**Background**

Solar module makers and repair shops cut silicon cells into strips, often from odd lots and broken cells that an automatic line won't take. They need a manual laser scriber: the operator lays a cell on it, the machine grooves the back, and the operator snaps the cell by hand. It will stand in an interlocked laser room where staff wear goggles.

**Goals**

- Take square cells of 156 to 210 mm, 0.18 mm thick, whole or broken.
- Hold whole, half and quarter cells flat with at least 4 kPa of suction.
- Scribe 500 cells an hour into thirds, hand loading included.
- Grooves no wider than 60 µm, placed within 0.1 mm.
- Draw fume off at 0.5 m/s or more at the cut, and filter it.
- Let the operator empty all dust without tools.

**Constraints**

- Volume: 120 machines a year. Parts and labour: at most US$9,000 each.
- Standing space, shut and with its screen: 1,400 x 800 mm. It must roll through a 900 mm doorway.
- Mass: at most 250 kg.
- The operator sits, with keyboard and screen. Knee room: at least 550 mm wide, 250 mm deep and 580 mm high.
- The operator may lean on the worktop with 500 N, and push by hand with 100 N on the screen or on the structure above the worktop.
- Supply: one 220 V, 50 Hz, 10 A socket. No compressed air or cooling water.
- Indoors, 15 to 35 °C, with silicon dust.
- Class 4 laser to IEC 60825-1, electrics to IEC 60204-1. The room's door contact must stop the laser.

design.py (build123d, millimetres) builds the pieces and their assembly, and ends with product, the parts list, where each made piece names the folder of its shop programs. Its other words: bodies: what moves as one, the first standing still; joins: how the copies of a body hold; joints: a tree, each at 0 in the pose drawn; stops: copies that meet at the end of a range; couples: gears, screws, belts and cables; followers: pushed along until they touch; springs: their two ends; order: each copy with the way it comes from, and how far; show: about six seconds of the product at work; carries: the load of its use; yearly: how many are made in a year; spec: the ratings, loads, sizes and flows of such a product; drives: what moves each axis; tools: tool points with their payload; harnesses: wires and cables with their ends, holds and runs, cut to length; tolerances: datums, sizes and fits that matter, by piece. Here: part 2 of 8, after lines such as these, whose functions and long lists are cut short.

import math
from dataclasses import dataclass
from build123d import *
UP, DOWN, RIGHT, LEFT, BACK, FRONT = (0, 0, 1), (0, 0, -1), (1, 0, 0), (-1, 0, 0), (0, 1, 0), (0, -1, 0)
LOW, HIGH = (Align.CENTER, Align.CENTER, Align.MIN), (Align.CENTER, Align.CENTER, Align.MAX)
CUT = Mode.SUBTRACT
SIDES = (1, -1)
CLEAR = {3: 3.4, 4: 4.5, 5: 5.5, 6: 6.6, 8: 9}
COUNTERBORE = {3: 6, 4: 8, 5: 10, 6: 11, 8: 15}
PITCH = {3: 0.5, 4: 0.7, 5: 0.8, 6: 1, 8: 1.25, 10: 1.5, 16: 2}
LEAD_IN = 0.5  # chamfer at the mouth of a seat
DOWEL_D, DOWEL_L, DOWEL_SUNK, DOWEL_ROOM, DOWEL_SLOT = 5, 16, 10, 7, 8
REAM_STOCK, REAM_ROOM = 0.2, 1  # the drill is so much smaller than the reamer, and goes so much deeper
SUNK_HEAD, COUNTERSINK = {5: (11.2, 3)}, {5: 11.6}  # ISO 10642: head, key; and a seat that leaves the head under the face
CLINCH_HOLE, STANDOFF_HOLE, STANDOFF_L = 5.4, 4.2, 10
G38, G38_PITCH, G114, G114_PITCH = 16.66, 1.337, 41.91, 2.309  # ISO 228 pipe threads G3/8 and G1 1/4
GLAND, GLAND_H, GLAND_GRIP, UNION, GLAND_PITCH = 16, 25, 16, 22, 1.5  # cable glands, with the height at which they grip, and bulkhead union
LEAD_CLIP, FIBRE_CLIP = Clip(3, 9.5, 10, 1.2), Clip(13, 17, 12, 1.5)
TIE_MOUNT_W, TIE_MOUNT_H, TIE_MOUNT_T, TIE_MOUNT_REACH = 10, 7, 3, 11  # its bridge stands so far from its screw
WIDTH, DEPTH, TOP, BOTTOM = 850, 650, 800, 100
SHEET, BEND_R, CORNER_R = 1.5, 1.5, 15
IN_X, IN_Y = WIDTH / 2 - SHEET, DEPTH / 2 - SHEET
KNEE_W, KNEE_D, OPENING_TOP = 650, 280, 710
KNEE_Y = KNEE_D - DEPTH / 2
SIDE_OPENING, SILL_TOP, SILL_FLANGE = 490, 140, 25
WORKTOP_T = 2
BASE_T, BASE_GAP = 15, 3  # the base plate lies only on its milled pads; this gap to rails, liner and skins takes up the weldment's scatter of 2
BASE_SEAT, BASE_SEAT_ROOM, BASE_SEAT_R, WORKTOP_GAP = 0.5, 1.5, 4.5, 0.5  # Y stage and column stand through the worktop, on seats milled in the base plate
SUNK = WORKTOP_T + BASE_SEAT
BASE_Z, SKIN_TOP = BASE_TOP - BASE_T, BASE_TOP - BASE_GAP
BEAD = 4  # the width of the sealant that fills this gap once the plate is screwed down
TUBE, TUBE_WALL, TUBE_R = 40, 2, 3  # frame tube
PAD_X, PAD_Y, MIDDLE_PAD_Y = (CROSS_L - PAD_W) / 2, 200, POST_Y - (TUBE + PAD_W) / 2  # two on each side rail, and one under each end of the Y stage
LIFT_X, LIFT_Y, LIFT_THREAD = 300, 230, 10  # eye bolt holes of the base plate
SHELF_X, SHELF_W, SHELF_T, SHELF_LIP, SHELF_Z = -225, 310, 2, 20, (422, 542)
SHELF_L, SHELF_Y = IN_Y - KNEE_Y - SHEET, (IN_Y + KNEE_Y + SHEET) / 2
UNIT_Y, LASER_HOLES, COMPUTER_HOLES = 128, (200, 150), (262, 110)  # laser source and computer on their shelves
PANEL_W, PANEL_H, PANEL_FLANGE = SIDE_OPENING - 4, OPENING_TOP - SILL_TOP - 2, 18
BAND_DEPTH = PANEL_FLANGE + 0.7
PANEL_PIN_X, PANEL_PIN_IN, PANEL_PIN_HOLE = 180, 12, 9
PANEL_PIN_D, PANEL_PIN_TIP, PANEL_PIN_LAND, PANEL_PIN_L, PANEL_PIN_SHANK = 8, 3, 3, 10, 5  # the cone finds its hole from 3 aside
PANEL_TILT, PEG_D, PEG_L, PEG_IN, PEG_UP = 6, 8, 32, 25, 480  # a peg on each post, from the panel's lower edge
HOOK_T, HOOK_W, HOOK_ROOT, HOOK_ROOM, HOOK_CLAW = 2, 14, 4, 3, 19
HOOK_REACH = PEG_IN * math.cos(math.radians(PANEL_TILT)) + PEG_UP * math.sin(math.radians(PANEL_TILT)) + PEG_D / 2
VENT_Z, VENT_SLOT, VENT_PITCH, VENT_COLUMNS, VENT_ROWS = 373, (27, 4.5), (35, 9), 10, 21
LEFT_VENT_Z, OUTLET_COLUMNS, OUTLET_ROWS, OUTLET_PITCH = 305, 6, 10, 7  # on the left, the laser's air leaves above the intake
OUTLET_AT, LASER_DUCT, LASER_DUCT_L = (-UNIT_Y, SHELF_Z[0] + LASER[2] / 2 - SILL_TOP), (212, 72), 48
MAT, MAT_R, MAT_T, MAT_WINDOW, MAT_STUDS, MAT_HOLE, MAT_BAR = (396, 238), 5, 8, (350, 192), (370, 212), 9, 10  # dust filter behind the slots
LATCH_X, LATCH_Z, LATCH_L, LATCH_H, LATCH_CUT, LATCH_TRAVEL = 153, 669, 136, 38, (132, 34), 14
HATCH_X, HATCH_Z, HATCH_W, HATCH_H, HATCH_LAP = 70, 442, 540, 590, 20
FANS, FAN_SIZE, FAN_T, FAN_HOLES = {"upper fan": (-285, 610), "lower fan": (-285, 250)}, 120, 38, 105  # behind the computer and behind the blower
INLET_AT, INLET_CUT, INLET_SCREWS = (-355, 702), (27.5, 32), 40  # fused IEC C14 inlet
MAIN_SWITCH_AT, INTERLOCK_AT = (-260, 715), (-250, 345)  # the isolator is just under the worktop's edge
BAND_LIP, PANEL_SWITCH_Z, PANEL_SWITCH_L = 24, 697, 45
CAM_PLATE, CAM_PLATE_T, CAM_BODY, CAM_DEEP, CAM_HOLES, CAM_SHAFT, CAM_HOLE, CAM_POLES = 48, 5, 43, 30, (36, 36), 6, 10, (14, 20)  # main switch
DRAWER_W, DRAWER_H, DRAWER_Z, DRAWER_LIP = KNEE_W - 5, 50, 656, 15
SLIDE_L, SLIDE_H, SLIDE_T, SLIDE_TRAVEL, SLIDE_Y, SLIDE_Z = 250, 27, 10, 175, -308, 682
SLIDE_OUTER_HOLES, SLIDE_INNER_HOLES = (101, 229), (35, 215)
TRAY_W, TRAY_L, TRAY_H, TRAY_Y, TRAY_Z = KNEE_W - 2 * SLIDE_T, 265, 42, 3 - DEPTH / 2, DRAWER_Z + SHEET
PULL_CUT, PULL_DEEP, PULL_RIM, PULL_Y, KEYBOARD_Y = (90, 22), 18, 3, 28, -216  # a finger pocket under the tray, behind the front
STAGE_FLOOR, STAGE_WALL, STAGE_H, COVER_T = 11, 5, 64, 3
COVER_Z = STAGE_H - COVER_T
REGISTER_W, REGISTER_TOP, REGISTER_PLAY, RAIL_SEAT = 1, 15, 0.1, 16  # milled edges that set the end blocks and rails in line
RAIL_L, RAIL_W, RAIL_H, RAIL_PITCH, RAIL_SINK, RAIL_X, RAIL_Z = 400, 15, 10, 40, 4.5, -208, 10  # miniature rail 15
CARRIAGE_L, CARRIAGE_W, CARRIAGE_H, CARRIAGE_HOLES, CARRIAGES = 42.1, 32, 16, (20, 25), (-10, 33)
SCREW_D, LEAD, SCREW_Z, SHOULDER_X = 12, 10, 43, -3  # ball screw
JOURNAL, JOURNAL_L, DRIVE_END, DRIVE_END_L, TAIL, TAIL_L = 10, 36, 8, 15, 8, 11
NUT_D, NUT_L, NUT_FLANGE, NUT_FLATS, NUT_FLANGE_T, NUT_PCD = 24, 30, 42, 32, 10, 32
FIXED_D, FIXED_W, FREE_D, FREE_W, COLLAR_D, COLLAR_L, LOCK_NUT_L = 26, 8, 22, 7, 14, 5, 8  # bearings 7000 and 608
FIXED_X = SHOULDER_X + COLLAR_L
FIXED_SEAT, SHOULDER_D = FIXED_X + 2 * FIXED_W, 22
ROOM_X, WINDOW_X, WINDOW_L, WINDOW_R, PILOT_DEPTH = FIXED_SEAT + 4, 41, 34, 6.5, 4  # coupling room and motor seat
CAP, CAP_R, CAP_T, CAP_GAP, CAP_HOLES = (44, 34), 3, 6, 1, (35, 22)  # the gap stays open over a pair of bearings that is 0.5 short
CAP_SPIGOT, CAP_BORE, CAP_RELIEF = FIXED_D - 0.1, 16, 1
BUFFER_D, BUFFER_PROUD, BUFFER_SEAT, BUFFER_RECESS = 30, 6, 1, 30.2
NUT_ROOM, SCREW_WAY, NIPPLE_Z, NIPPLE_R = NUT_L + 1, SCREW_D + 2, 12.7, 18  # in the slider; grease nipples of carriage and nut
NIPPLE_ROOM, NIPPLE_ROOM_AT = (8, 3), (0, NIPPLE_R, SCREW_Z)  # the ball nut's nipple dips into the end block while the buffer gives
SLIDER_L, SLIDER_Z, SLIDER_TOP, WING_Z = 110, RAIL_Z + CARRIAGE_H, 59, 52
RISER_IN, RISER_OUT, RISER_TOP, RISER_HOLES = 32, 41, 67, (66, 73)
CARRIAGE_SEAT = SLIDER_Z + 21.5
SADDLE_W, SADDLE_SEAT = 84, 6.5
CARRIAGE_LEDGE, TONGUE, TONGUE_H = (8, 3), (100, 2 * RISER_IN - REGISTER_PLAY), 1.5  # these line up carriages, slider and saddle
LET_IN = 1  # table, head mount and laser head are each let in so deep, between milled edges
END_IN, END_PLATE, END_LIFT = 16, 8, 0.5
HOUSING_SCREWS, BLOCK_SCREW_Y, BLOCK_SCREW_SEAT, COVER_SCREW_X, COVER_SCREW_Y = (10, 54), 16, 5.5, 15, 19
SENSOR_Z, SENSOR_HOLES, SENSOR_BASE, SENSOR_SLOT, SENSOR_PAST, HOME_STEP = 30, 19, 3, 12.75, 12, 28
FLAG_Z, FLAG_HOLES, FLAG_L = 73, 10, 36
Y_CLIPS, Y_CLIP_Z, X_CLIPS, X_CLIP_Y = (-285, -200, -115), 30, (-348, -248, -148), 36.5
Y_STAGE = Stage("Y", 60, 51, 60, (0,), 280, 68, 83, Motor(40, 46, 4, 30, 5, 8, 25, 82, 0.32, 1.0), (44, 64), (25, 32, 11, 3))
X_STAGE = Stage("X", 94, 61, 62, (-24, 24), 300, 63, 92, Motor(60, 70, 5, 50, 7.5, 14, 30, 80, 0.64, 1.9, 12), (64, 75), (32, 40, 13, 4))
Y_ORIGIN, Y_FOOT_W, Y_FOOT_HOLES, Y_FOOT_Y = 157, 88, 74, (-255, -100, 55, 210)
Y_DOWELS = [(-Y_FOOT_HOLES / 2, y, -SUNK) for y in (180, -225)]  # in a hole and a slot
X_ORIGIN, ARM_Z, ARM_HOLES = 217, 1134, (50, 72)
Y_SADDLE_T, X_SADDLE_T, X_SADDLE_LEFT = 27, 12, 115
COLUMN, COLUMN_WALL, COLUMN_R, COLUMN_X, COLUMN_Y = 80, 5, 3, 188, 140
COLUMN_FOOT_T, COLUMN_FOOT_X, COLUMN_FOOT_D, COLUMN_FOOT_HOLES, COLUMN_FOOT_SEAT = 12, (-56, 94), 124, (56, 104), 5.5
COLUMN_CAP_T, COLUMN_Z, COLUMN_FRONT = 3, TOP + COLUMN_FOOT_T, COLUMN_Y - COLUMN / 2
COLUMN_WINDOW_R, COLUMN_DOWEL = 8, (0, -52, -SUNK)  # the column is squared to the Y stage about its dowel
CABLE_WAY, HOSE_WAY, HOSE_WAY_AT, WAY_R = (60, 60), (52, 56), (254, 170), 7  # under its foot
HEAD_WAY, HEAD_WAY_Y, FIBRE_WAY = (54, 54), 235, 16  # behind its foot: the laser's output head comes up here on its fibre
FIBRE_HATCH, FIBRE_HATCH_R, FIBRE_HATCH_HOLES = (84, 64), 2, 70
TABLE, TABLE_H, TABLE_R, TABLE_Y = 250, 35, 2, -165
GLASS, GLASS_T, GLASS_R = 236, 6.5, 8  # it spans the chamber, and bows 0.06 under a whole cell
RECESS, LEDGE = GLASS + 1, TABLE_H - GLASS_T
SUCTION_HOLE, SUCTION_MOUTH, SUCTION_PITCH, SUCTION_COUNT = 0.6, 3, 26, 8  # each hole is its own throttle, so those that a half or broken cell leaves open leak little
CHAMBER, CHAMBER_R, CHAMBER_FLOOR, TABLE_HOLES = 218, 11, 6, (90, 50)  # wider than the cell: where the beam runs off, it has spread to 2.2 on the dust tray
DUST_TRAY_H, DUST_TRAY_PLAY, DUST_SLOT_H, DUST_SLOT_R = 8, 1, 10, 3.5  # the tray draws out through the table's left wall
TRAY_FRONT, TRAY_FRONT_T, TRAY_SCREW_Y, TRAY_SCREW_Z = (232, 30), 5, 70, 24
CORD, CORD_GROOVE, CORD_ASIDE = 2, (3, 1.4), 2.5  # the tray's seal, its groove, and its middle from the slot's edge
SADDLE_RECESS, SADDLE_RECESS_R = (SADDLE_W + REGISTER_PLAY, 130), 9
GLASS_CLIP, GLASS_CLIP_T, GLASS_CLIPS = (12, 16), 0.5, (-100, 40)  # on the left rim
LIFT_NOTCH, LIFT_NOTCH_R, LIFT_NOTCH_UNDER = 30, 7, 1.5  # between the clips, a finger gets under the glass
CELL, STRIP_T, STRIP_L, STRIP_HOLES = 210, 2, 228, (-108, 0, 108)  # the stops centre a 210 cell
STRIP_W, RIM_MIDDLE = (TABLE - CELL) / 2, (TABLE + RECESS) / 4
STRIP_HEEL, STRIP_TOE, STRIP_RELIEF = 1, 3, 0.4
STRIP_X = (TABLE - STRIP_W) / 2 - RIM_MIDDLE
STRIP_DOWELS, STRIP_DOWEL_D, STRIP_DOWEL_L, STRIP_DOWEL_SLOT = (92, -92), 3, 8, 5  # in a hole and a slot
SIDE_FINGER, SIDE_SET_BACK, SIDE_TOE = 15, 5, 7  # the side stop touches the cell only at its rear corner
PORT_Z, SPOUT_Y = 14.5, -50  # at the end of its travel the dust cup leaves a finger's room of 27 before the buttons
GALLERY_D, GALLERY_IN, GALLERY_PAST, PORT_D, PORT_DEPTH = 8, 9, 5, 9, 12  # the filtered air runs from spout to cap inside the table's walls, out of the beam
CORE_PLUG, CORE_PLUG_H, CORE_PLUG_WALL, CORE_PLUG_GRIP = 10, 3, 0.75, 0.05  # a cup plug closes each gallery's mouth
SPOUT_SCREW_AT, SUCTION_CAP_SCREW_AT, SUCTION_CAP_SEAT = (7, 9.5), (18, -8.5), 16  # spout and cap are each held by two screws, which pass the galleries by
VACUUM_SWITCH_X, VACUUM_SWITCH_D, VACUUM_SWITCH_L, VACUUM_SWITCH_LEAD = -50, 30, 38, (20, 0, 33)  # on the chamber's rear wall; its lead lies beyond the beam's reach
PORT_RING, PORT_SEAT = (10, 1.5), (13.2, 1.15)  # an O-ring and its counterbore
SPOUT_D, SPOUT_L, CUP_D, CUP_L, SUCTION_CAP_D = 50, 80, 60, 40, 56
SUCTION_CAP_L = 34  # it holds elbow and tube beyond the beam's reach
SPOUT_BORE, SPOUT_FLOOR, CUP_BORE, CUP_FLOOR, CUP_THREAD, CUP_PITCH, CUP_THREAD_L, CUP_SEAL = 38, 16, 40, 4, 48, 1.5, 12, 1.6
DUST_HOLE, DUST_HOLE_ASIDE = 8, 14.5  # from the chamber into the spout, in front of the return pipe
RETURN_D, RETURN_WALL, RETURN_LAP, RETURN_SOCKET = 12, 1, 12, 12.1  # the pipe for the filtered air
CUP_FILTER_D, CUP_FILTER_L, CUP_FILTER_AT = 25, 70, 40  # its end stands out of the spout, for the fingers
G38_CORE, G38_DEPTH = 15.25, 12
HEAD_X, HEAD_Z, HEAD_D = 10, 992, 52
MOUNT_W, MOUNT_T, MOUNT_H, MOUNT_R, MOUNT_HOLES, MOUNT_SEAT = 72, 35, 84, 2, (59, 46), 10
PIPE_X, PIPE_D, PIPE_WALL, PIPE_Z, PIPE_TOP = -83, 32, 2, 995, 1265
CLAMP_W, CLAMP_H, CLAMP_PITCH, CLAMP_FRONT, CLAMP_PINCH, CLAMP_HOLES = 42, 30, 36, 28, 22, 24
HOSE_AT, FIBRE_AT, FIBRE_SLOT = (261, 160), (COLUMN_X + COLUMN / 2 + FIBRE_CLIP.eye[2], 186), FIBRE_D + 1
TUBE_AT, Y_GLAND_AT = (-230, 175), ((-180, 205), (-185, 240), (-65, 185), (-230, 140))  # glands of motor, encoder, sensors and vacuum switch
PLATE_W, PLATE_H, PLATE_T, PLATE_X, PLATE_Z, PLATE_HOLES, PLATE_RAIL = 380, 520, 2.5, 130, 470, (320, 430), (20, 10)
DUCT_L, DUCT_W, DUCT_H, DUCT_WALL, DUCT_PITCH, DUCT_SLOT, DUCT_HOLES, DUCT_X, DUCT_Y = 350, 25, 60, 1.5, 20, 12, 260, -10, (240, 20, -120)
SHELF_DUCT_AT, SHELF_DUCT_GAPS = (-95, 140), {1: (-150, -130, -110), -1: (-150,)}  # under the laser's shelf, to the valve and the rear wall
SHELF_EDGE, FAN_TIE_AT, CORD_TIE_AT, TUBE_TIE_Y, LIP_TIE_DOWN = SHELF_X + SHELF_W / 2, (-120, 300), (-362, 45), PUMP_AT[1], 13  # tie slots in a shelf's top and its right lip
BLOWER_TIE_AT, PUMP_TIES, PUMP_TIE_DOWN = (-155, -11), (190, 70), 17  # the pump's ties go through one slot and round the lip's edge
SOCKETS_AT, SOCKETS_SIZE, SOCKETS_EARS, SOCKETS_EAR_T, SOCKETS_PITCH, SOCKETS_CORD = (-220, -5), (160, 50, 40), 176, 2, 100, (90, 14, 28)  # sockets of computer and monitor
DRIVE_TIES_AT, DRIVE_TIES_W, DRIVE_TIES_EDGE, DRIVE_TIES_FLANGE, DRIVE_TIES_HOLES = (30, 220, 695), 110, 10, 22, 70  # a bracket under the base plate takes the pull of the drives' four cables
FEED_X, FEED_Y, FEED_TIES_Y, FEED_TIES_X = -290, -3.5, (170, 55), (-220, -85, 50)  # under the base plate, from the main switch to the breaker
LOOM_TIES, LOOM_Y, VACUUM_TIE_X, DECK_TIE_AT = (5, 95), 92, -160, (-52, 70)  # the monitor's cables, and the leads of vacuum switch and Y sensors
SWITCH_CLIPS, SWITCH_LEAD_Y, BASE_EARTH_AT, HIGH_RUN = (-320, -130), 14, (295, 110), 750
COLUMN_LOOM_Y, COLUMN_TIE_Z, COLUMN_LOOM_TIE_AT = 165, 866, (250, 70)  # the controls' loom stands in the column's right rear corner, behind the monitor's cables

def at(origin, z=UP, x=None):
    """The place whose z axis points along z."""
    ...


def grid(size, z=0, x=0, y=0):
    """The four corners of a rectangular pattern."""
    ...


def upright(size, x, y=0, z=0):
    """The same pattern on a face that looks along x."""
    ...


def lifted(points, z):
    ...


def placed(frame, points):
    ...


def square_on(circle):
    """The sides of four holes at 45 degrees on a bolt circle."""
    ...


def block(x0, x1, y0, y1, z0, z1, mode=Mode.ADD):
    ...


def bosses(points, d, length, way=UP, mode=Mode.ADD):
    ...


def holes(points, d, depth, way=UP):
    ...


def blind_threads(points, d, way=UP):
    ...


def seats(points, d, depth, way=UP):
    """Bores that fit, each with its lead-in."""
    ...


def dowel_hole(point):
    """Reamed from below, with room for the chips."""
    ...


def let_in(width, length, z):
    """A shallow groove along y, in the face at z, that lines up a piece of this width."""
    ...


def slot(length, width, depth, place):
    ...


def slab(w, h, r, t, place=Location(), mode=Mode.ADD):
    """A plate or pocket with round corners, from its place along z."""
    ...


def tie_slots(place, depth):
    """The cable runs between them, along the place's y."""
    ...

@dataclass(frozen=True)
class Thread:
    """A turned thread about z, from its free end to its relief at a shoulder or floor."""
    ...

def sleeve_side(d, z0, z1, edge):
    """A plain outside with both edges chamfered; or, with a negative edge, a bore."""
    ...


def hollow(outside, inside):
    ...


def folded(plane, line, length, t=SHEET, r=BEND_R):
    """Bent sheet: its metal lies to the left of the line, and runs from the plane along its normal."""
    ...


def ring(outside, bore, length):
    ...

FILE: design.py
def make_plate_rail():
    with BuildPart() as rail:
        Box(PLATE_RAIL[0], PLATE_H, PLATE_RAIL[1], align=LOW)
        holes([(0, s * PLATE_HOLES[1] / 2, 0) for s in SIDES], 5, PLATE_RAIL[1])
    return rail.part


SHELF_DUCT_SCREWS = [(SHELF_DUCT_AT[0], SHELF_DUCT_AT[1] + s * DUCT_HOLES / 2) for s in SIDES]
SOCKETS_SCREWS = [(SOCKETS_AT[0] + s * SOCKETS_EARS / 2, SOCKETS_AT[1]) for s in SIDES]
SHELF_TIES = {  # from the shelf's top; each z axis looks out of the sheet
    "top": at((*FAN_TIE_AT, 0), UP, FRONT), "cord": Pos(CORD_TIE_AT), "blower": at((*BLOWER_TIE_AT, -SHELF_T), DOWN, BACK),
    **{f"pump {k}": at((SHELF_EDGE, y, -PUMP_TIE_DOWN), RIGHT, UP) for k, y in enumerate(PUMP_TIES, 1)},
    "fan": at((SHELF_EDGE, FAN_TIE_AT[1], -LIP_TIE_DOWN), RIGHT), "tube": at((SHELF_EDGE, TUBE_TIE_Y, -LIP_TIE_DOWN), RIGHT),
}


def make_shelf():
    y = SHELF_L / 2
    with BuildPart() as shelf:
        folded(Plane.YZ.offset(6 - SHELF_W / 2), [(y, -SHELF_LIP), (y, 0), (-y, 0), (-y, -SHELF_LIP)], SHELF_W - 12, SHELF_T, SHELF_T)
        x = SHELF_W / 2
        folded(Plane.XZ.offset(6 - y), [(x, -SHELF_LIP), (x, 0), (-x, 0), (-x, -SHELF_LIP)], SHELF_L - 12, SHELF_T, SHELF_T)
        holes(grid(LASER_HOLES, y=UNIT_Y - SHELF_Y), CLEAR[4], SHELF_T, DOWN)
        holes(grid(COMPUTER_HOLES, y=UNIT_Y - SHELF_Y), CLINCH_HOLE, SHELF_T, DOWN)
        holes([(x - SHELF_X, y - SHELF_Y, 0) for x, y in SHELF_DUCT_SCREWS + SOCKETS_SCREWS], CLEAR[4], SHELF_T, DOWN)
        for tie in SHELF_TIES.values():
            tie_slots(Pos(-SHELF_X, -SHELF_Y) * tie, -SHELF_T)
    return shelf.part


def skin_wrap(way):
    """A wall with both round corners; its outer face lies on y = 0 and its returns point along way."""
    x, back = way * WIDTH / 2, way * (DEPTH - SIDE_OPENING) / 2
    folded(Plane.XY, [(-x, back), (-x, 0), (x, 0), (x, back)], SKIN_TOP - BOTTOM, r=CORNER_R - SHEET)


def make_front_skin():
    with BuildPart() as skin:
        skin_wrap(1)
        block(-KNEE_W / 2, KNEE_W / 2, 0, SHEET, 0, OPENING_TOP - BOTTOM, CUT)
    return skin.part


HATCH_SCREWS = [(s * (HATCH_W + HATCH_LAP) / 2, k * (HATCH_H / 2 - 30)) for s in SIDES for k in (-1, 0, 1)]


def make_rear_skin():
    def on_wall(place, dx=0, dz=0):
        return place[0] + dx, 0, place[1] + dz - BOTTOM

    with BuildPart() as skin:
        skin_wrap(-1)
        slab(HATCH_W, HATCH_H, 5, SHEET, at(on_wall((HATCH_X, HATCH_Z)), FRONT), CUT)
        holes([on_wall((HATCH_X, HATCH_Z), *p) for p in HATCH_SCREWS], CLINCH_HOLE, SHEET, FRONT)
        slab(*INLET_CUT, 1, SHEET, at(on_wall(INLET_AT), FRONT), CUT)
        holes([on_wall(INLET_AT, s * INLET_SCREWS / 2) for s in SIDES], CLEAR[3], SHEET, FRONT)
        holes([on_wall(MAIN_SWITCH_AT)], CAM_HOLE, SHEET, FRONT)
        holes([on_wall(MAIN_SWITCH_AT, x, z) for x, z, _ in grid(CAM_HOLES)], CLEAR[4], SHEET, FRONT)
        holes([on_wall(INTERLOCK_AT)], 16.2, SHEET, FRONT)
        for fan in FANS.values():
            holes([on_wall(fan, x, z) for x, z, _ in grid((FAN_HOLES, FAN_HOLES))], CLEAR[4], SHEET, FRONT)
            with BuildSketch(Plane(at(on_wall(fan), FRONT))):  # finger guard of the fan
                for z in range(-48, 49, 8):
                    with Locations((0, z)):
                        SlotOverall(2 * math.sqrt(56**2 - z**2), 5.5)
            extrude(amount=SHEET, mode=CUT)
    return skin.part


def make_rear_cover():
    with BuildPart() as cover:
        slab(HATCH_W + 2 * HATCH_LAP, HATCH_H + 2 * HATCH_LAP, 5, SHEET)
        holes([(x, y, 0) for x, y in HATCH_SCREWS], 5, SHEET)
    return cover.part


def make_side_band():
    """Over a side opening; its turned-down lip is the panel's stop."""
    lip = -BAND_DEPTH
    with BuildPart() as band:
        folded(Plane.XZ.offset(-SIDE_OPENING / 2), [(lip, -BAND_LIP), (lip, 0), (0, 0), (0, SKIN_TOP - OPENING_TOP)], SIDE_OPENING)
        holes([(lip, 0, PANEL_SWITCH_Z - OPENING_TOP)], 8.5, SHEET, LEFT)
    return band.part


def make_sill():
    with BuildPart() as sill:
        folded(Plane.XZ.offset(-SIDE_OPENING / 2), [(0, BOTTOM - SILL_TOP), (0, 0), (-SILL_FLANGE, 0)], SIDE_OPENING)
        holes([(-PANEL_PIN_IN, s * PANEL_PIN_X, 0) for s in SIDES], PANEL_PIN_HOLE, SHEET, DOWN)
    return sill.part


def vent_field(x, y, columns=VENT_COLUMNS, rows=VENT_ROWS, pitch=VENT_PITCH[1]):
    """The middles of staggered slots about (x, y)."""
    return [(x + (column - (columns - 1 - row % 2) / 2) * VENT_PITCH[0], y + (row - (rows - 1) / 2) * pitch) for row in range(rows) for column in range(columns - row % 2)]


def vented_panel(slots):
    """Its outer face lies on z = 0 and its lower edge on y = 0."""
    x = PANEL_W / 2
    with BuildPart() as panel:
        folded(Plane.YZ.offset(4 - x), [(PANEL_H, -PANEL_FLANGE), (PANEL_H, 0), (0, 0), (0, -PANEL_FLANGE)], PANEL_W - 8)
        short = LATCH_Z - SILL_TOP - 25  # the side flanges end under the latch bolts
        folded(Plane.XZ.offset(-short), [(x, -PANEL_FLANGE), (x, 0), (-x, 0), (-x, -PANEL_FLANGE)], short - 4)
        block(-x, x, short + 2, PANEL_H - 4, -SHEET, 0)
        with BuildSketch():
            with Locations(*slots):
                SlotOverall(*VENT_SLOT)
            with Locations(*[(s * LATCH_X, LATCH_Z - SILL_TOP) for s in SIDES]):
                RectangleRounded(*LATCH_CUT, 2)
        extrude(amount=-SHEET, mode=CUT)
        holes([(s * PANEL_PIN_X, 0, -PANEL_PIN_IN) for s in SIDES], PANEL_PIN_SHANK + 0.2, SHEET, BACK)
    return panel.part


def make_side_panel():
    return vented_panel(vent_field(0, VENT_Z - SILL_TOP))


def make_left_panel():
    return vented_panel(vent_field(0, LEFT_VENT_Z - SILL_TOP) + vent_field(*OUTLET_AT, OUTLET_COLUMNS, OUTLET_ROWS, OUTLET_PITCH))


def make_laser_duct():
    """Two of these angles make a collar on the left panel, which takes the laser's fans in and leads their air straight out."""
    x, y = (size / 2 + SHEET for size in LASER_DUCT)
    with BuildPart() as duct:
        folded(Plane.XY, [(SHEET - x, -y), (x, -y), (x, y)], LASER_DUCT_L)
    return duct.part


PANEL_PIN_OUTSIDE = [(PANEL_PIN_SHANK, -SHEET), (PANEL_PIN_SHANK, 0), (PANEL_PIN_D, 0), (PANEL_PIN_D, PANEL_PIN_LAND), (PANEL_PIN_TIP, PANEL_PIN_L)]


def make_panel_pin():
    with BuildPart() as part:
        hollow(PANEL_PIN_OUTSIDE, [(0, -SHEET), (0, PANEL_PIN_L)])
    return part.part


def make_panel_hook():
    """Its arm passes over the peg; its claw catches the peg when the panel tilts out, and lets go when it is lifted."""
    end = HOOK_REACH + HOOK_W
    with BuildPart() as hook:
        with BuildSketch() as outline:
            Polygon((HOOK_ROOT, 0), (HOOK_REACH, 0), (HOOK_REACH, -HOOK_CLAW), (end, -HOOK_CLAW), (end, HOOK_W), (HOOK_ROOT, HOOK_W), align=None)
            fillet(outline.vertices(), HOOK_T)
        extrude(amount=HOOK_T)
    return hook.part


def make_panel_peg():
    return pin(PEG_D, PEG_L)


def make_filter_mat():
    """Open-cell foam, washable; it keeps silicon dust from the laser's fans."""
    with BuildPart() as mat:
        slab(*MAT, MAT_R, MAT_T)
        holes(grid(MAT_STUDS), MAT_HOLE, MAT_T)
    return mat.part


def make_filter_frame():
    pane = (MAT_WINDOW[0] - MAT_BAR) / 2
    with BuildPart() as frame:
        slab(*MAT, MAT_R, SHEET)
        for s in SIDES:
            slab(pane, MAT_WINDOW[1], MAT_R, SHEET, Pos(s * (pane + MAT_BAR) / 2, 0), CUT)
        holes(grid(MAT_STUDS), CLEAR[5], SHEET)
    return frame.part


def make_drawer_tray():
    x = TRAY_W / 2
    with BuildPart() as tray:
        folded(Plane.XZ.offset(5 - TRAY_L), [(-x, TRAY_H), (-x, 0), (x, 0), (x, TRAY_H)], TRAY_L - 5)
        folded(Plane.YZ.offset(5 - x), [(0, 0), (TRAY_L, 0), (TRAY_L, 20)], TRAY_W - 10)
        holes([(-x, SLIDE_Y + y - TRAY_Y, SLIDE_Z - TRAY_Z) for y in SLIDE_INNER_HOLES], CLEAR[4], TRAY_W, RIGHT)
        slab(*PULL_CUT, 2, SHEET, Pos(0, PULL_Y), CUT)
    return tray.part


def make_drawer_front():
    with BuildPart() as front:
        folded(Plane.YZ.offset(-DRAWER_W / 2), [(DRAWER_LIP, DRAWER_H), (0, DRAWER_H), (0, 0), (DRAWER_LIP, 0)], DRAWER_W)
    return front.part


Y_FOOT_POINTS = [(s * Y_FOOT_HOLES / 2, y, -SUNK) for y in Y_FOOT_Y for s in SIDES]
COLUMN_FOOT_POINTS = grid(COLUMN_FOOT_HOLES, 0, COLUMN_X, COLUMN_Y)
DOWEL_POINTS = [*Y_DOWELS, (COLUMN_X + COLUMN_DOWEL[0], COLUMN_Y + COLUMN_DOWEL[1], 0)]
FOOTPRINTS = [  # middle, size and corner radius of Y body and column foot
    ((0, Y_ORIGIN + (Y_STAGE.body_start + Y_STAGE.body_end) / 2), (Y_FOOT_W, Y_STAGE.body_end - Y_STAGE.body_start), 0),
    ((COLUMN_X + sum(COLUMN_FOOT_X) / 2, COLUMN_Y), (COLUMN_FOOT_X[1] - COLUMN_FOOT_X[0], COLUMN_FOOT_D), COLUMN_R),
]
BASE_TIES = {  # the bridges of the tie mounts; their cables run along y
    "feed": [at((FEED_X, y, BASE_Z), DOWN) for y in FEED_TIES_Y] + [at((x, FEED_Y, BASE_Z), DOWN, BACK) for x in FEED_TIES_X],
    "monitor": [at((x, LOOM_Y, BASE_Z), DOWN, BACK) for x in LOOM_TIES],
    "vacuum": [at((VACUUM_TIE_X, Y_GLAND_AT[3][1], BASE_Z), DOWN, BACK)], "deck": [at((*DECK_TIE_AT, BASE_Z), DOWN)], "column": [at((*COLUMN_LOOM_TIE_AT, BASE_Z), DOWN, LEFT)],
}
TIE_SCREW = Pos(0, -TIE_MOUNT_REACH)
BASE_MOUNTS = [tie * TIE_SCREW for ties in BASE_TIES.values() for tie in ties]
SWITCH_CLIP_POINTS = [(x, SWITCH_LEAD_Y + LEAD_CLIP.reach) for x in SWITCH_CLIPS]
DRIVE_TIES_SCREWS = [(s * DRIVE_TIES_HOLES / 2, -DRIVE_TIES_FLANGE / 2 - BEND_R, BASE_Z - DRIVE_TIES_AT[2] - SHEET) for s in SIDES]
WIRING_POINTS = [*[tuple(mount.position) for mount in BASE_MOUNTS], *SWITCH_CLIP_POINTS, *placed(Pos(DRIVE_TIES_AT), DRIVE_TIES_SCREWS), BASE_EARTH_AT]

SIDE_PADS, MIDDLE_PADS = grid((2 * PAD_X, 2 * PAD_Y)), [(0, s * MIDDLE_PAD_Y, 0) for s in SIDES]
PAD_POINTS, LIFT_POINTS = SIDE_PADS + MIDDLE_PADS, grid((2 * LIFT_X, 2 * LIFT_Y))
HEAD_WAY_AT = (FIBRE_AT[0], HEAD_WAY_Y)
FIBRE_HATCH_POINTS = [(HEAD_WAY_AT[0] + s * FIBRE_HATCH_HOLES / 2, HEAD_WAY_Y) for s in SIDES]
BASE_THREADS = [  # places, diameter, pitch
    (Y_FOOT_POINTS, 5, PITCH[5]), (COLUMN_FOOT_POINTS, 6, PITCH[6]), (LIFT_POINTS, LIFT_THREAD, PITCH[LIFT_THREAD]), (Y_GLAND_AT, GLAND, GLAND_PITCH), ([TUBE_AT], UNION, GLAND_PITCH),
    (WIRING_POINTS + FIBRE_HATCH_POINTS, 4, PITCH[4]), (PAD_POINTS, 8, PITCH[8]),
]


def make_base_plate():
    """Faced on both sides; the seats of stage and column are parallel to its underside."""
    with BuildPart() as plate:
        slab(2 * (IN_X - BASE_GAP), 2 * (IN_Y - BASE_GAP), CORNER_R, BASE_T)
        for points, d, _ in BASE_THREADS:
            holes(lifted(points, 0), d, BASE_T)
        for middle, (w, h), _ in FOOTPRINTS:
            slab(w + 2 * BASE_SEAT_ROOM, h + 2 * BASE_SEAT_ROOM, BASE_SEAT_R, -BASE_SEAT, Pos(*middle, BASE_T), CUT)
        holes(lifted(DOWEL_POINTS, BASE_T - BASE_SEAT), DOWEL_D, DOWEL_SUNK, DOWN)
        slab(*CABLE_WAY, WAY_R, BASE_T, Pos(COLUMN_X, COLUMN_Y), CUT)
        slab(*HOSE_WAY, WAY_R, BASE_T, Pos(HOSE_WAY_AT), CUT)
        slab(*HEAD_WAY, WAY_R, BASE_T, Pos(HEAD_WAY_AT), CUT)
        block(FIBRE_AT[0] - FIBRE_WAY / 2, FIBRE_AT[0] + FIBRE_WAY / 2, HOSE_WAY_AT[1], HEAD_WAY_Y, 0, BASE_T, CUT)  # the fibre slides forward into the column's foot
    return plate.part


def make_worktop():
    with BuildPart() as top:
        slab(WIDTH, DEPTH, CORNER_R, WORKTOP_T)
        for middle, (w, h), r in FOOTPRINTS:
            slab(w + 2 * WORKTOP_GAP, h + 2 * WORKTOP_GAP, r + 2 * WORKTOP_GAP, WORKTOP_T, Pos(middle), CUT)
        holes([(*p, 0) for p in Y_GLAND_AT], GLAND + 1, WORKTOP_T)
        holes([(*TUBE_AT, 0)], UNION + 1, WORKTOP_T)
        w, h = (size + 2 * WORKTOP_GAP for size in FIBRE_HATCH)
        slab(w, 2 * h, FIBRE_HATCH_R + WORKTOP_GAP, WORKTOP_T, Pos(HEAD_WAY_AT) * Pos(0, -h / 2), CUT)
    return top.part


def make_rim_seal():
    """A bead between the worktop's rim and the skins, wiped flush."""
    with BuildPart() as seal:
        slab(WIDTH, DEPTH, CORNER_R, BASE_GAP)
        slab(WIDTH - 2 * BEAD, DEPTH - 2 * BEAD, CORNER_R - BEAD, BASE_GAP, mode=CUT)
    return seal.part


def make_liner_seal():
    """A bead under the base plate, on the knee liner's sides and the middle cross rail."""
    x, front, rear = KNEE_W / 2, BASE_GAP - IN_Y, KNEE_Y - TUBE / 2 + TUBE_R
    with BuildPart() as seal:
        folded(Plane.XY, [(-x, front), (-x, rear), (x, rear), (x, front)], BASE_GAP, BEAD)
    return seal.part


def make_fibre_hatch():
    """Lies flush in the worktop; with it off, the laser and its head come out while the column stays."""
    with BuildPart() as hatch:
        slab(*FIBRE_HATCH, FIBRE_HATCH_R, WORKTOP_T)
        holes([(s * FIBRE_HATCH_HOLES / 2, 0, 0) for s in SIDES], CLEAR[4], WORKTOP_T)
    return hatch.part


# ---------------------------------------------------------------- Stages


def rail_holes(stage, z):
    count = RAIL_L // RAIL_PITCH
    return [(RAIL_X + (k - (count - 1) / 2) * RAIL_PITCH, y, z) for y in stage.rails for k in range(count)]


def housing_holes(z):
    return [(x, s * BLOCK_SCREW_Y, z) for x in HOUSING_SCREWS for s in SIDES]


def end_holes(stage, z):
    return [(stage.far - END_IN / 2, s * BLOCK_SCREW_Y, z) for s in SIDES]


def cover_holes(stage, z):
    return [(x, s * COVER_SCREW_Y, z) for x in (COVER_SCREW_X, stage.far - END_IN / 2) for s in SIDES]


def sensor_holes(stage, y):
    return [(x + s * SENSOR_HOLES / 2, y, SENSOR_Z) for x in stage.sensors for s in SIDES]


def motor_holes(stage):
    return upright(square_on(stage.motor.bolts), stage.motor_x, z=SCREW_Z)


def on_y_body(points):
    return [(y - Y_ORIGIN, -x, z) for x, y, z in points]


Y_CLIP_POINTS, X_CLIP_POINTS = [(x, Y_STAGE.width / 2, Y_CLIP_Z) for x in Y_CLIPS], [(x, X_CLIP_Y, 0) for x in X_CLIPS]
ARM_POINTS = grid(ARM_HOLES, x=COLUMN_X - X_ORIGIN)


def stage_channel(stage, under=0):
    """The extruded channel with its milled register, rail seats and holes."""
    ends = stage.body_start, stage.body_end
    block(*ends, -stage.width / 2, stage.width / 2, under, stage.wall_h)
    block(*ends, -stage.inner, stage.inner, REGISTER_TOP, stage.wall_h, CUT)
    block(*ends, -stage.register, stage.register, STAGE_FLOOR, REGISTER_TOP, CUT)
    for y in stage.rails:  # each rail lies against the -y shoulder of its seat
        block(*ends, y - RAIL_W / 2, y - RAIL_W / 2 + RAIL_SEAT, RAIL_Z, STAGE_FLOOR, CUT)
    holes(rail_holes(stage, under), 3, RAIL_Z - under)
    holes(housing_holes(under) + end_holes(stage, under), CLEAR[5], STAGE_FLOOR - under)
    holes(housing_holes(under) + end_holes(stage, under), COUNTERBORE[5], BLOCK_SCREW_SEAT - under)
    holes(sensor_holes(stage, stage.inner), 3, STAGE_WALL, BACK)


def make_y_body():
    hole, slotted = on_y_body(Y_DOWELS)
    with BuildPart() as body:
        block(Y_STAGE.body_start, Y_STAGE.body_end, -Y_FOOT_W / 2, Y_FOOT_W / 2, -SUNK, STAGE_FLOOR)
        stage_channel(Y_STAGE, -SUNK)
        holes(on_y_body(Y_FOOT_POINTS), CLEAR[5], STAGE_FLOOR + SUNK)
        dowel_hole(hole)
        slot(DOWEL_SLOT, DOWEL_D, DOWEL_ROOM, Pos(slotted))
        holes(Y_CLIP_POINTS, 4, STAGE_WALL, FRONT)
    return body.part


def make_x_body():
    with BuildPart() as body:
        stage_channel(X_STAGE)
        holes(ARM_POINTS, 6, STAGE_FLOOR)
        holes(X_CLIP_POINTS, 4, STAGE_FLOOR)
    return body.part


def stage_cover(stage):
    with BuildPart() as cover:
        block(stage.body_start + 0.3, stage.body_end - 0.3, -stage.cover_w / 2, stage.cover_w / 2, 0, COVER_T)
        holes(cover_holes(stage, 0), CLEAR[4], COVER_T)
    return cover.part


def make_y_cover():
    return stage_cover(Y_STAGE)


def make_x_cover():
    return stage_cover(X_STAGE)


def drive_housing(stage):
    """Bearing seat, coupling room and motor pilot in one piece."""
    half, (mount_w, mount_h), motor_face = stage.block_w / 2, stage.mount, [(stage.motor_x, 0, SCREW_Z)]
    key_mouth, key_d = stage.key_hole
    with BuildPart() as housing:
        block(0, stage.body_end, -half, half, STAGE_FLOOR, COVER_Z)
        block(stage.body_end, stage.motor_x, -mount_w / 2, mount_w / 2, STAGE_FLOOR, mount_h)
        seats([(0, 0, SCREW_Z)], FIXED_D, FIXED_SEAT, RIGHT)
        holes([(0, 0, SCREW_Z)], SHOULDER_D, ROOM_X, RIGHT)
        holes(motor_face, stage.room, stage.motor_x - ROOM_X, LEFT)
        seats(motor_face, stage.motor.pilot, PILOT_DEPTH, LEFT)
        slab(*stage.window, WINDOW_R, COVER_Z - SCREW_Z, Pos(WINDOW_X, 0, SCREW_Z), CUT)
        holes([key_mouth], key_d, key_mouth[2] - SCREW_Z, DOWN)
        blind_threads(upright(CAP_HOLES, 0, z=SCREW_Z), 3, RIGHT)
        blind_threads(motor_holes(stage), stage.motor.screw, LEFT)
        blind_threads(housing_holes(STAGE_FLOOR), 5)
        blind_threads(cover_holes(stage, COVER_Z)[:2], 4, DOWN)
    return housing.part


def make_y_drive_housing():
    return drive_housing(Y_STAGE)


def make_x_drive_housing():
    return drive_housing(X_STAGE)


END_SCREWS = [(-END_IN / 2, s * BLOCK_SCREW_Y, STAGE_FLOOR) for s in SIDES]
END_COVER_SCREWS = [(-END_IN / 2, s * COVER_SCREW_Y, COVER_Z) for s in SIDES]


def end_block(stage):
    """Shuts the channel and takes the floating bearing; its inner face lies on x = 0."""
    with BuildPart() as end:
        block(-END_IN, 0, -stage.block_w / 2, stage.block_w / 2, STAGE_FLOOR, COVER_Z)
        block(-END_IN - END_PLATE, -END_IN, -stage.width / 2, stage.width / 2, END_LIFT, STAGE_H)
        holes([NIPPLE_ROOM_AT], *NIPPLE_ROOM, LEFT)
        holes([(0, 0, SCREW_Z)], BUFFER_RECESS, BUFFER_SEAT, LEFT)
        seats([(-BUFFER_SEAT, 0, SCREW_Z)], FREE_D, END_IN - BUFFER_SEAT, LEFT)
        blind_threads(END_SCREWS, 5)
        blind_threads(END_COVER_SCREWS, 4, DOWN)
    return end.part


def make_y_end_block():
    return end_block(Y_STAGE)


def make_x_end_block():
    return end_block(X_STAGE)


def make_bearing_cap():
    """Its spigot clamps the outer rings of the paired bearings."""
    with BuildPart() as cap:
        slab(*CAP, CAP_R, CAP_T - CAP_GAP)
        bosses([(0, 0, 0)], CAP_SPIGOT, CAP_T + FIXED_X)
        holes([(0, 0, 0)], CAP_BORE, CAP_T + FIXED_X)
        holes([(0, 0, CAP_T + FIXED_X)], SHOULDER_D, CAP_RELIEF, DOWN)
        holes([(0, 0, 0)], BUFFER_RECESS, BUFFER_SEAT)
        holes(grid(CAP_HOLES), CLEAR[3], CAP_T)
    return cap.part


COLLAR_OUTSIDE, COLLAR_INSIDE = sleeve_side(COLLAR_D, 0, COLLAR_L, 0.2), sleeve_side(JOURNAL + 0.02, 0, COLLAR_L, -0.2)


def make_screw_collar():
    with BuildPart() as collar:
        hollow(COLLAR_OUTSIDE, COLLAR_INSIDE)
    return collar.part


NUT_SCREWS = upright(square_on(NUT_PCD), -SLIDER_L / 2, z=SCREW_Z)


def carriage_holes(stage, z):
    return [p for y in stage.rails for x in CARRIAGES for p in grid(CARRIAGE_HOLES, z, x, y)]


def slider(stage):
    """Joins the carriages and the ball nut; its two risers pass beside the cover."""
    x = SLIDER_L / 2
    with BuildPart() as part:
        block(-x, x, 1 - stage.inner, stage.inner - 1, SLIDER_Z, SLIDER_TOP)
        block(-x, x, *stage.ledge, SLIDER_Z - CARRIAGE_LEDGE[1], SLIDER_Z)
        block(-x, x, -RISER_OUT, RISER_OUT, WING_Z, RISER_TOP)
        block(-x, x, -RISER_IN, RISER_IN, SLIDER_TOP, RISER_TOP, CUT)
        holes([(-x, 0, SCREW_Z)], SCREW_WAY, SLIDER_L, RIGHT)
        seats([(-x, 0, SCREW_Z)], NUT_D, NUT_ROOM, RIGHT)
        blind_threads(NUT_SCREWS, 4, RIGHT)
        holes(carriage_holes(stage, SLIDER_Z), CLEAR[3], RISER_TOP)
        holes(carriage_holes(stage, CARRIAGE_SEAT), COUNTERBORE[3], RISER_TOP)
        blind_threads(grid(RISER_HOLES, RISER_TOP), 4, DOWN)
    return part.part


def make_y_slider():
    return slider(Y_STAGE)


def make_x_slider():
    return slider(X_STAGE)


FLAG_SCREWS = [(s * FLAG_HOLES / 2, SADDLE_W / 2, FLAG_Z - RISER_TOP) for s in SIDES]


def saddle_plate(left, t):
    block(-left, SLIDER_L / 2, -SADDLE_W / 2, SADDLE_W / 2, 0, t)
    Box(*TONGUE, TONGUE_H, align=HIGH)
    holes(grid(RISER_HOLES), CLEAR[4], t)
    holes(grid(RISER_HOLES, SADDLE_SEAT), COUNTERBORE[4], t)
    blind_threads(FLAG_SCREWS, 3, FRONT)


def make_y_saddle():
    with BuildPart() as saddle:
        saddle_plate(SLIDER_L / 2, Y_SADDLE_T)
        blind_threads(grid(TABLE_HOLES, Y_SADDLE_T), 5, DOWN)
    return saddle.part


CLAMP_SCREWS = grid((CLAMP_HOLES, CLAMP_PITCH), x=PIPE_X - HEAD_X)


def make_x_saddle():
    with BuildPart() as saddle:
        saddle_plate(X_SADDLE_LEFT, X_SADDLE_T)
        let_in(MOUNT_W, SADDLE_W, X_SADDLE_T)
        holes(grid(MOUNT_HOLES, -TONGUE_H), 5, X_SADDLE_T + TONGUE_H)
        holes(CLAMP_SCREWS, CLEAR[4], X_SADDLE_T)
        holes(CLAMP_SCREWS, COUNTERBORE[4], X_SADDLE_T - SADDLE_SEAT)
    return saddle.part


def make_sensor_flag():
    reach = FLAG_Z - SENSOR_Z - 2
    with BuildPart() as flag:
        with BuildSketch():
            Polygon((-10, -5), (10, -5), (10, reach - 20), (FLAG_L / 2, reach - 12), (FLAG_L / 2, reach), (-FLAG_L / 2, reach), (-FLAG_L / 2, reach - 12), (-10, reach - 20), align=None)
        extrude(amount=SHEET)
        holes([(s * FLAG_HOLES / 2, 0, 0) for s in SIDES], CLEAR[3], SHEET)
    return flag.part


# ---------------------------------------------------------------- Suction table

STRIP_PLACES = [Location((RIM_MIDDLE, (STRIP_L - TABLE) / 2, TABLE_H)), Location(((TABLE - STRIP_L) / 2, RIM_MIDDLE, TABLE_H), (0, 0, 90))]
STRIP_POINTS = [tuple((place * Pos(0, y)).position) for place in STRIP_PLACES for y in STRIP_HOLES]
STRIP_DOWEL_POINTS = [tuple((place * Pos(0, y)).position) for place in STRIP_PLACES for y in STRIP_DOWELS]
GLASS_CLIP_POINTS = [(-RIM_MIDDLE, y, TABLE_H) for y in GLASS_CLIPS]
LIFT_NOTCH_AT = (LIFT_NOTCH_UNDER - (GLASS + LIFT_NOTCH) / 2, sum(GLASS_CLIPS) / 2, TABLE_H)
SPOUT_PLACE, SUCTION_CAP_PLACE = at((TABLE / 2, SPOUT_Y, PORT_Z), RIGHT), at((0, TABLE / 2, PORT_Z), BACK)
DUST_HOLE_AT, SENSE_PORT = (-DUST_HOLE_ASIDE, 0, 0), (VACUUM_SWITCH_X, TABLE / 2, PORT_Z)
RETURN_PORT, DUST_PORT, SUCTION_PORT = placed(SPOUT_PLACE, [(0, 0, 0), DUST_HOLE_AT]) + placed(SUCTION_CAP_PLACE, [(0, 0, 0)])
SPOUT_SCREWS = [(SPOUT_SCREW_AT[0], s * SPOUT_SCREW_AT[1], 0) for s in SIDES]
SUCTION_CAP_SCREWS = [(s * SUCTION_CAP_SCREW_AT[0], s * SUCTION_CAP_SCREW_AT[1], 0) for s in SIDES]
TABLE_WALL = (TABLE - CHAMBER) / 2
GALLERIES = [  # mouth, way and length: along the rear wall to the cap, and along the right wall to the spout
    ((TABLE / 2, TABLE / 2 - GALLERY_IN, PORT_Z), LEFT, TABLE / 2 + GALLERY_PAST),
    ((TABLE / 2 - GALLERY_IN, TABLE / 2, PORT_Z), FRONT, TABLE / 2 - SPOUT_Y + GALLERY_PAST),
]
DUST_SLOT_Z, DUST_SLOT_DEPTH = CHAMBER_FLOOR + DUST_SLOT_H / 2, TABLE_WALL + CHAMBER_R
DUST_SLOT = at((-TABLE / 2, 0, DUST_SLOT_Z), LEFT, FRONT)
TRAY_FRONT_AT, TRAY_SCREWS = (0, TRAY_FRONT[1] / 2 - DUST_SLOT_Z, 0), [(s * TRAY_SCREW_Y, TRAY_SCREW_Z - DUST_SLOT_Z, 0) for s in SIDES]
SUCTION_POINTS = [tuple(spot.position) for spot in GridLocations(SUCTION_PITCH, SUCTION_PITCH, SUCTION_COUNT, SUCTION_COUNT)]


def make_table_base():
    """The glass seals dry on the flat ledge of the recess, so that the beam finds only metal under it."""
    with BuildPart() as base:
        slab(TABLE, TABLE, TABLE_R, TABLE_H)
        slab(RECESS, RECESS, GLASS_R, TABLE_H, Pos(0, 0, LEDGE), CUT)
        slab(CHAMBER, CHAMBER, CHAMBER_R, TABLE_H, Pos(0, 0, CHAMBER_FLOOR), CUT)
        slab(CHAMBER, DUST_SLOT_H, DUST_SLOT_R, -DUST_SLOT_DEPTH, DUST_SLOT, CUT)
        slab(*SADDLE_RECESS, SADDLE_RECESS_R, LET_IN, mode=CUT)
        slab(LIFT_NOTCH, LIFT_NOTCH, LIFT_NOTCH_R, -GLASS_T - LIFT_NOTCH_UNDER, Pos(LIFT_NOTCH_AT), CUT)
        with Locations(*grid(TABLE_HOLES[::-1], CHAMBER_FLOOR)):
            CounterSinkHole(CLEAR[5] / 2, COUNTERSINK[5] / 2, counter_sink_angle=90)
        blind_threads(STRIP_POINTS + GLASS_CLIP_POINTS, 3, DOWN)
        seats(STRIP_DOWEL_POINTS, STRIP_DOWEL_D, STRIP_DOWEL_L - STRIP_T, DOWN)
        holes(STRIP_DOWEL_POINTS, STRIP_DOWEL_D - REAM_STOCK, STRIP_DOWEL_L - STRIP_T + REAM_ROOM, DOWN)
        for mouth, way, length in GALLERIES:
            holes([mouth], GALLERY_D, length, way)
            seats([mouth], CORE_PLUG, CORE_PLUG_H + LEAD_IN, way)
        for port, way, d, depth in ((DUST_PORT, LEFT, DUST_HOLE, TABLE_WALL), (RETURN_PORT, LEFT, PORT_D, PORT_DEPTH), (SUCTION_PORT, FRONT, PORT_D, PORT_DEPTH)):
            holes([port], d, depth, way)
            holes([port], *PORT_SEAT, way)
        holes([SENSE_PORT], G38, TABLE_WALL, FRONT)
        blind_threads(placed(SPOUT_PLACE, SPOUT_SCREWS), 4, LEFT)
        blind_threads(placed(SUCTION_CAP_PLACE, SUCTION_CAP_SCREWS), 4, FRONT)
        blind_threads(placed(DUST_SLOT, TRAY_SCREWS), 4, RIGHT)
    return base.part


def make_dust_tray():
    """The dust store: the grit drops into it from the glass. Matt and dark, it is the beam stop too."""
    side, end = CHAMBER / 2 - DUST_TRAY_PLAY, CHAMBER / 2 - CHAMBER_R
    flat = side - SHEET - BEND_R
    with BuildPart() as tray:
        block(-TABLE / 2, flat, -flat, flat, 0, SHEET)
        folded(Plane.YZ.offset(-TABLE / 2), [(-side, DUST_TRAY_H), (-side, 0), (side, 0), (side, DUST_TRAY_H)], TABLE / 2 + end)
        folded(Plane.XZ.offset(-end), [(0, 0), (side, 0), (side, DUST_TRAY_H)], 2 * end)
    return tray.part


def round_slot(aside):
    """Length, height and corner radius of a line so far outside the tray's slot."""
    return CHAMBER + 2 * aside, DUST_SLOT_H + 2 * aside, DUST_SLOT_R + aside


def cord_track(width):
    with BuildSketch() as track:
        RectangleRounded(*round_slot(CORD_ASIDE + width / 2))
        RectangleRounded(*round_slot(CORD_ASIDE - width / 2), mode=CUT)
    return track.sketch


def make_tray_front():
    """It shuts metal to metal over its seal; with two thumb screws out, the tray is emptied while glass and stops stay as set."""
    with BuildPart() as front:
        slab(*TRAY_FRONT, TABLE_R, TRAY_FRONT_T, Pos(TRAY_FRONT_AT))
        extrude(cord_track(CORD_GROOVE[0]), CORD_GROOVE[1], mode=CUT)
        holes(TRAY_SCREWS, CLEAR[4], TRAY_FRONT_T)
    return front.part


def make_glass_plate():
    """No way behind its holes is narrower than they are, so what gets in cannot lodge."""
    with BuildPart() as glass:
        slab(GLASS, GLASS, GLASS_R, GLASS_T)
        with Locations(*lifted(SUCTION_POINTS, GLASS_T)):
            CounterSinkHole(SUCTION_HOLE / 2, SUCTION_MOUTH / 2, counter_sink_angle=90)
    return glass.part


def make_glass_clip():
    """A turn button, thin enough to give before the glass does."""
    with BuildPart() as clip:
        slab(*GLASS_CLIP, TABLE_R, GLASS_CLIP_T, Pos(RIM_MIDDLE + (GLASS_CLIP[0] - TABLE) / 2, 0))
        holes([(0, 0, 0)], CLEAR[3], GLASS_CLIP_T)
    return clip.part


STRIP_EDGE, STRIP_BACK = STRIP_X - STRIP_W / 2, STRIP_X + STRIP_W / 2 - STRIP_HEEL
SET_BACK_END = STRIP_L / 2 - SIDE_FINGER


def strip_blank(toe):
    """It rocks on its heel until its toe lies on the glass, so that no cell slips under it; two dowels bring it back to its place."""
    hole, slotted = STRIP_DOWELS
    slab(STRIP_W, STRIP_L, TABLE_R, STRIP_T, Pos(STRIP_X, 0))
    block(STRIP_EDGE + toe, STRIP_BACK, -STRIP_L / 2, STRIP_L / 2, 0, STRIP_RELIEF, CUT)
    holes([(0, y, 0) for y in STRIP_HOLES], CLEAR[3], STRIP_T)
    holes([(0, hole, 0)], STRIP_DOWEL_D, STRIP_T)
    slot(STRIP_DOWEL_SLOT, STRIP_DOWEL_D, STRIP_T, at((0, slotted, 0), UP, BACK))


def make_stop_strip():
    """The rear stop: the scribes run parallel to its edge."""
    with BuildPart() as strip:
        strip_blank(STRIP_TOE)
    return strip.part


def make_side_stop():
    """Its edge is set back where the scribes run off the cell."""
    with BuildPart() as stop:
        strip_blank(SIDE_TOE)
        slot(STRIP_L, 2 * SIDE_SET_BACK, STRIP_T, at((STRIP_EDGE, SET_BACK_END - STRIP_L / 2, 0), UP, BACK))
    return stop.part


SPOUT_END = Thread(CUP_THREAD, CUP_PITCH, SPOUT_L + CUP_THREAD_L, SPOUT_L)
SPOUT_OUTSIDE = [*sleeve_side(SPOUT_D, 0, SPOUT_L, 0.5), SPOUT_END]
RETURN_SEAT = SPOUT_FLOOR - RETURN_LAP
SPOUT_INSIDE = [(PORT_D, 0), (PORT_D, RETURN_SEAT), (RETURN_SOCKET, RETURN_SEAT), (RETURN_SOCKET, SPOUT_FLOOR), (SPOUT_BORE, SPOUT_FLOOR), (SPOUT_BORE, SPOUT_END.start)]

def make_dust_spout():
    """All the table's air comes in beside the return pipe, and leaves its fine dust in spout and cup, before the filter on that pipe."""
    with BuildPart() as spout:
        hollow(SPOUT_OUTSIDE, SPOUT_INSIDE)
        holes([DUST_HOLE_AT], DUST_HOLE, SPOUT_FLOOR)
        holes(SPOUT_SCREWS, CLEAR[4], SPOUT_FLOOR)
    return spout.part


def make_return_pipe():
    """Carries the cup's filter, and leads its air back to the gallery in the table's wall."""
    return ring(RETURN_D, RETURN_D - 2 * RETURN_WALL, CUP_FILTER_AT + RETURN_LAP - RETURN_SEAT)


CUP_MOUTH = Thread(CUP_THREAD, CUP_PITCH, 0, CUP_THREAD_L + CUP_SEAL, male=False)
CUP_OUTSIDE = sleeve_side(CUP_D, 0, CUP_L, 1.5)
CUP_INSIDE = [CUP_MOUTH, (CUP_BORE, CUP_MOUTH.end), (CUP_BORE, CUP_L - CUP_FLOOR), (0, CUP_L - CUP_FLOOR), (0, CUP_L)]


def make_dust_cup():
    with BuildPart() as cup:
        hollow(CUP_OUTSIDE, CUP_INSIDE)
    return cup.part


G38_FLOOR = SUCTION_CAP_L - G38_DEPTH - 4
SUCTION_CAP_OUTSIDE = sleeve_side(SUCTION_CAP_D, 0, SUCTION_CAP_L, 1.5)
SUCTION_CAP_INSIDE = [(PORT_D, 0), (PORT_D, G38_FLOOR), (G38_CORE, G38_FLOOR), (G38_CORE, SUCTION_CAP_L)]


def make_suction_cap():
    """The table's outlet, G3/8; of matt metal, because it stands under the nozzle while the table is loaded."""
    with BuildPart() as cap:
        hollow(SUCTION_CAP_OUTSIDE, SUCTION_CAP_INSIDE)
        holes([(0, 0, SUCTION_CAP_L)], G38, G38_DEPTH, DOWN)
        holes(SUCTION_CAP_SCREWS, CLEAR[4], SUCTION_CAP_SEAT)
        holes(lifted(SUCTION_CAP_SCREWS, SUCTION_CAP_SEAT), COUNTERBORE[4], SUCTION_CAP_L)
    return cap.part


# ---------------------------------------------------------------- Column and monitor bracket

COLUMN_GLANDS = [((COLUMN / 2, -15, ARM_Z + s * 16 - COLUMN_Z), RIGHT) for s in SIDES] + [((-COLUMN / 2, -15, ARM_Z + 16 - COLUMN_Z), LEFT)]
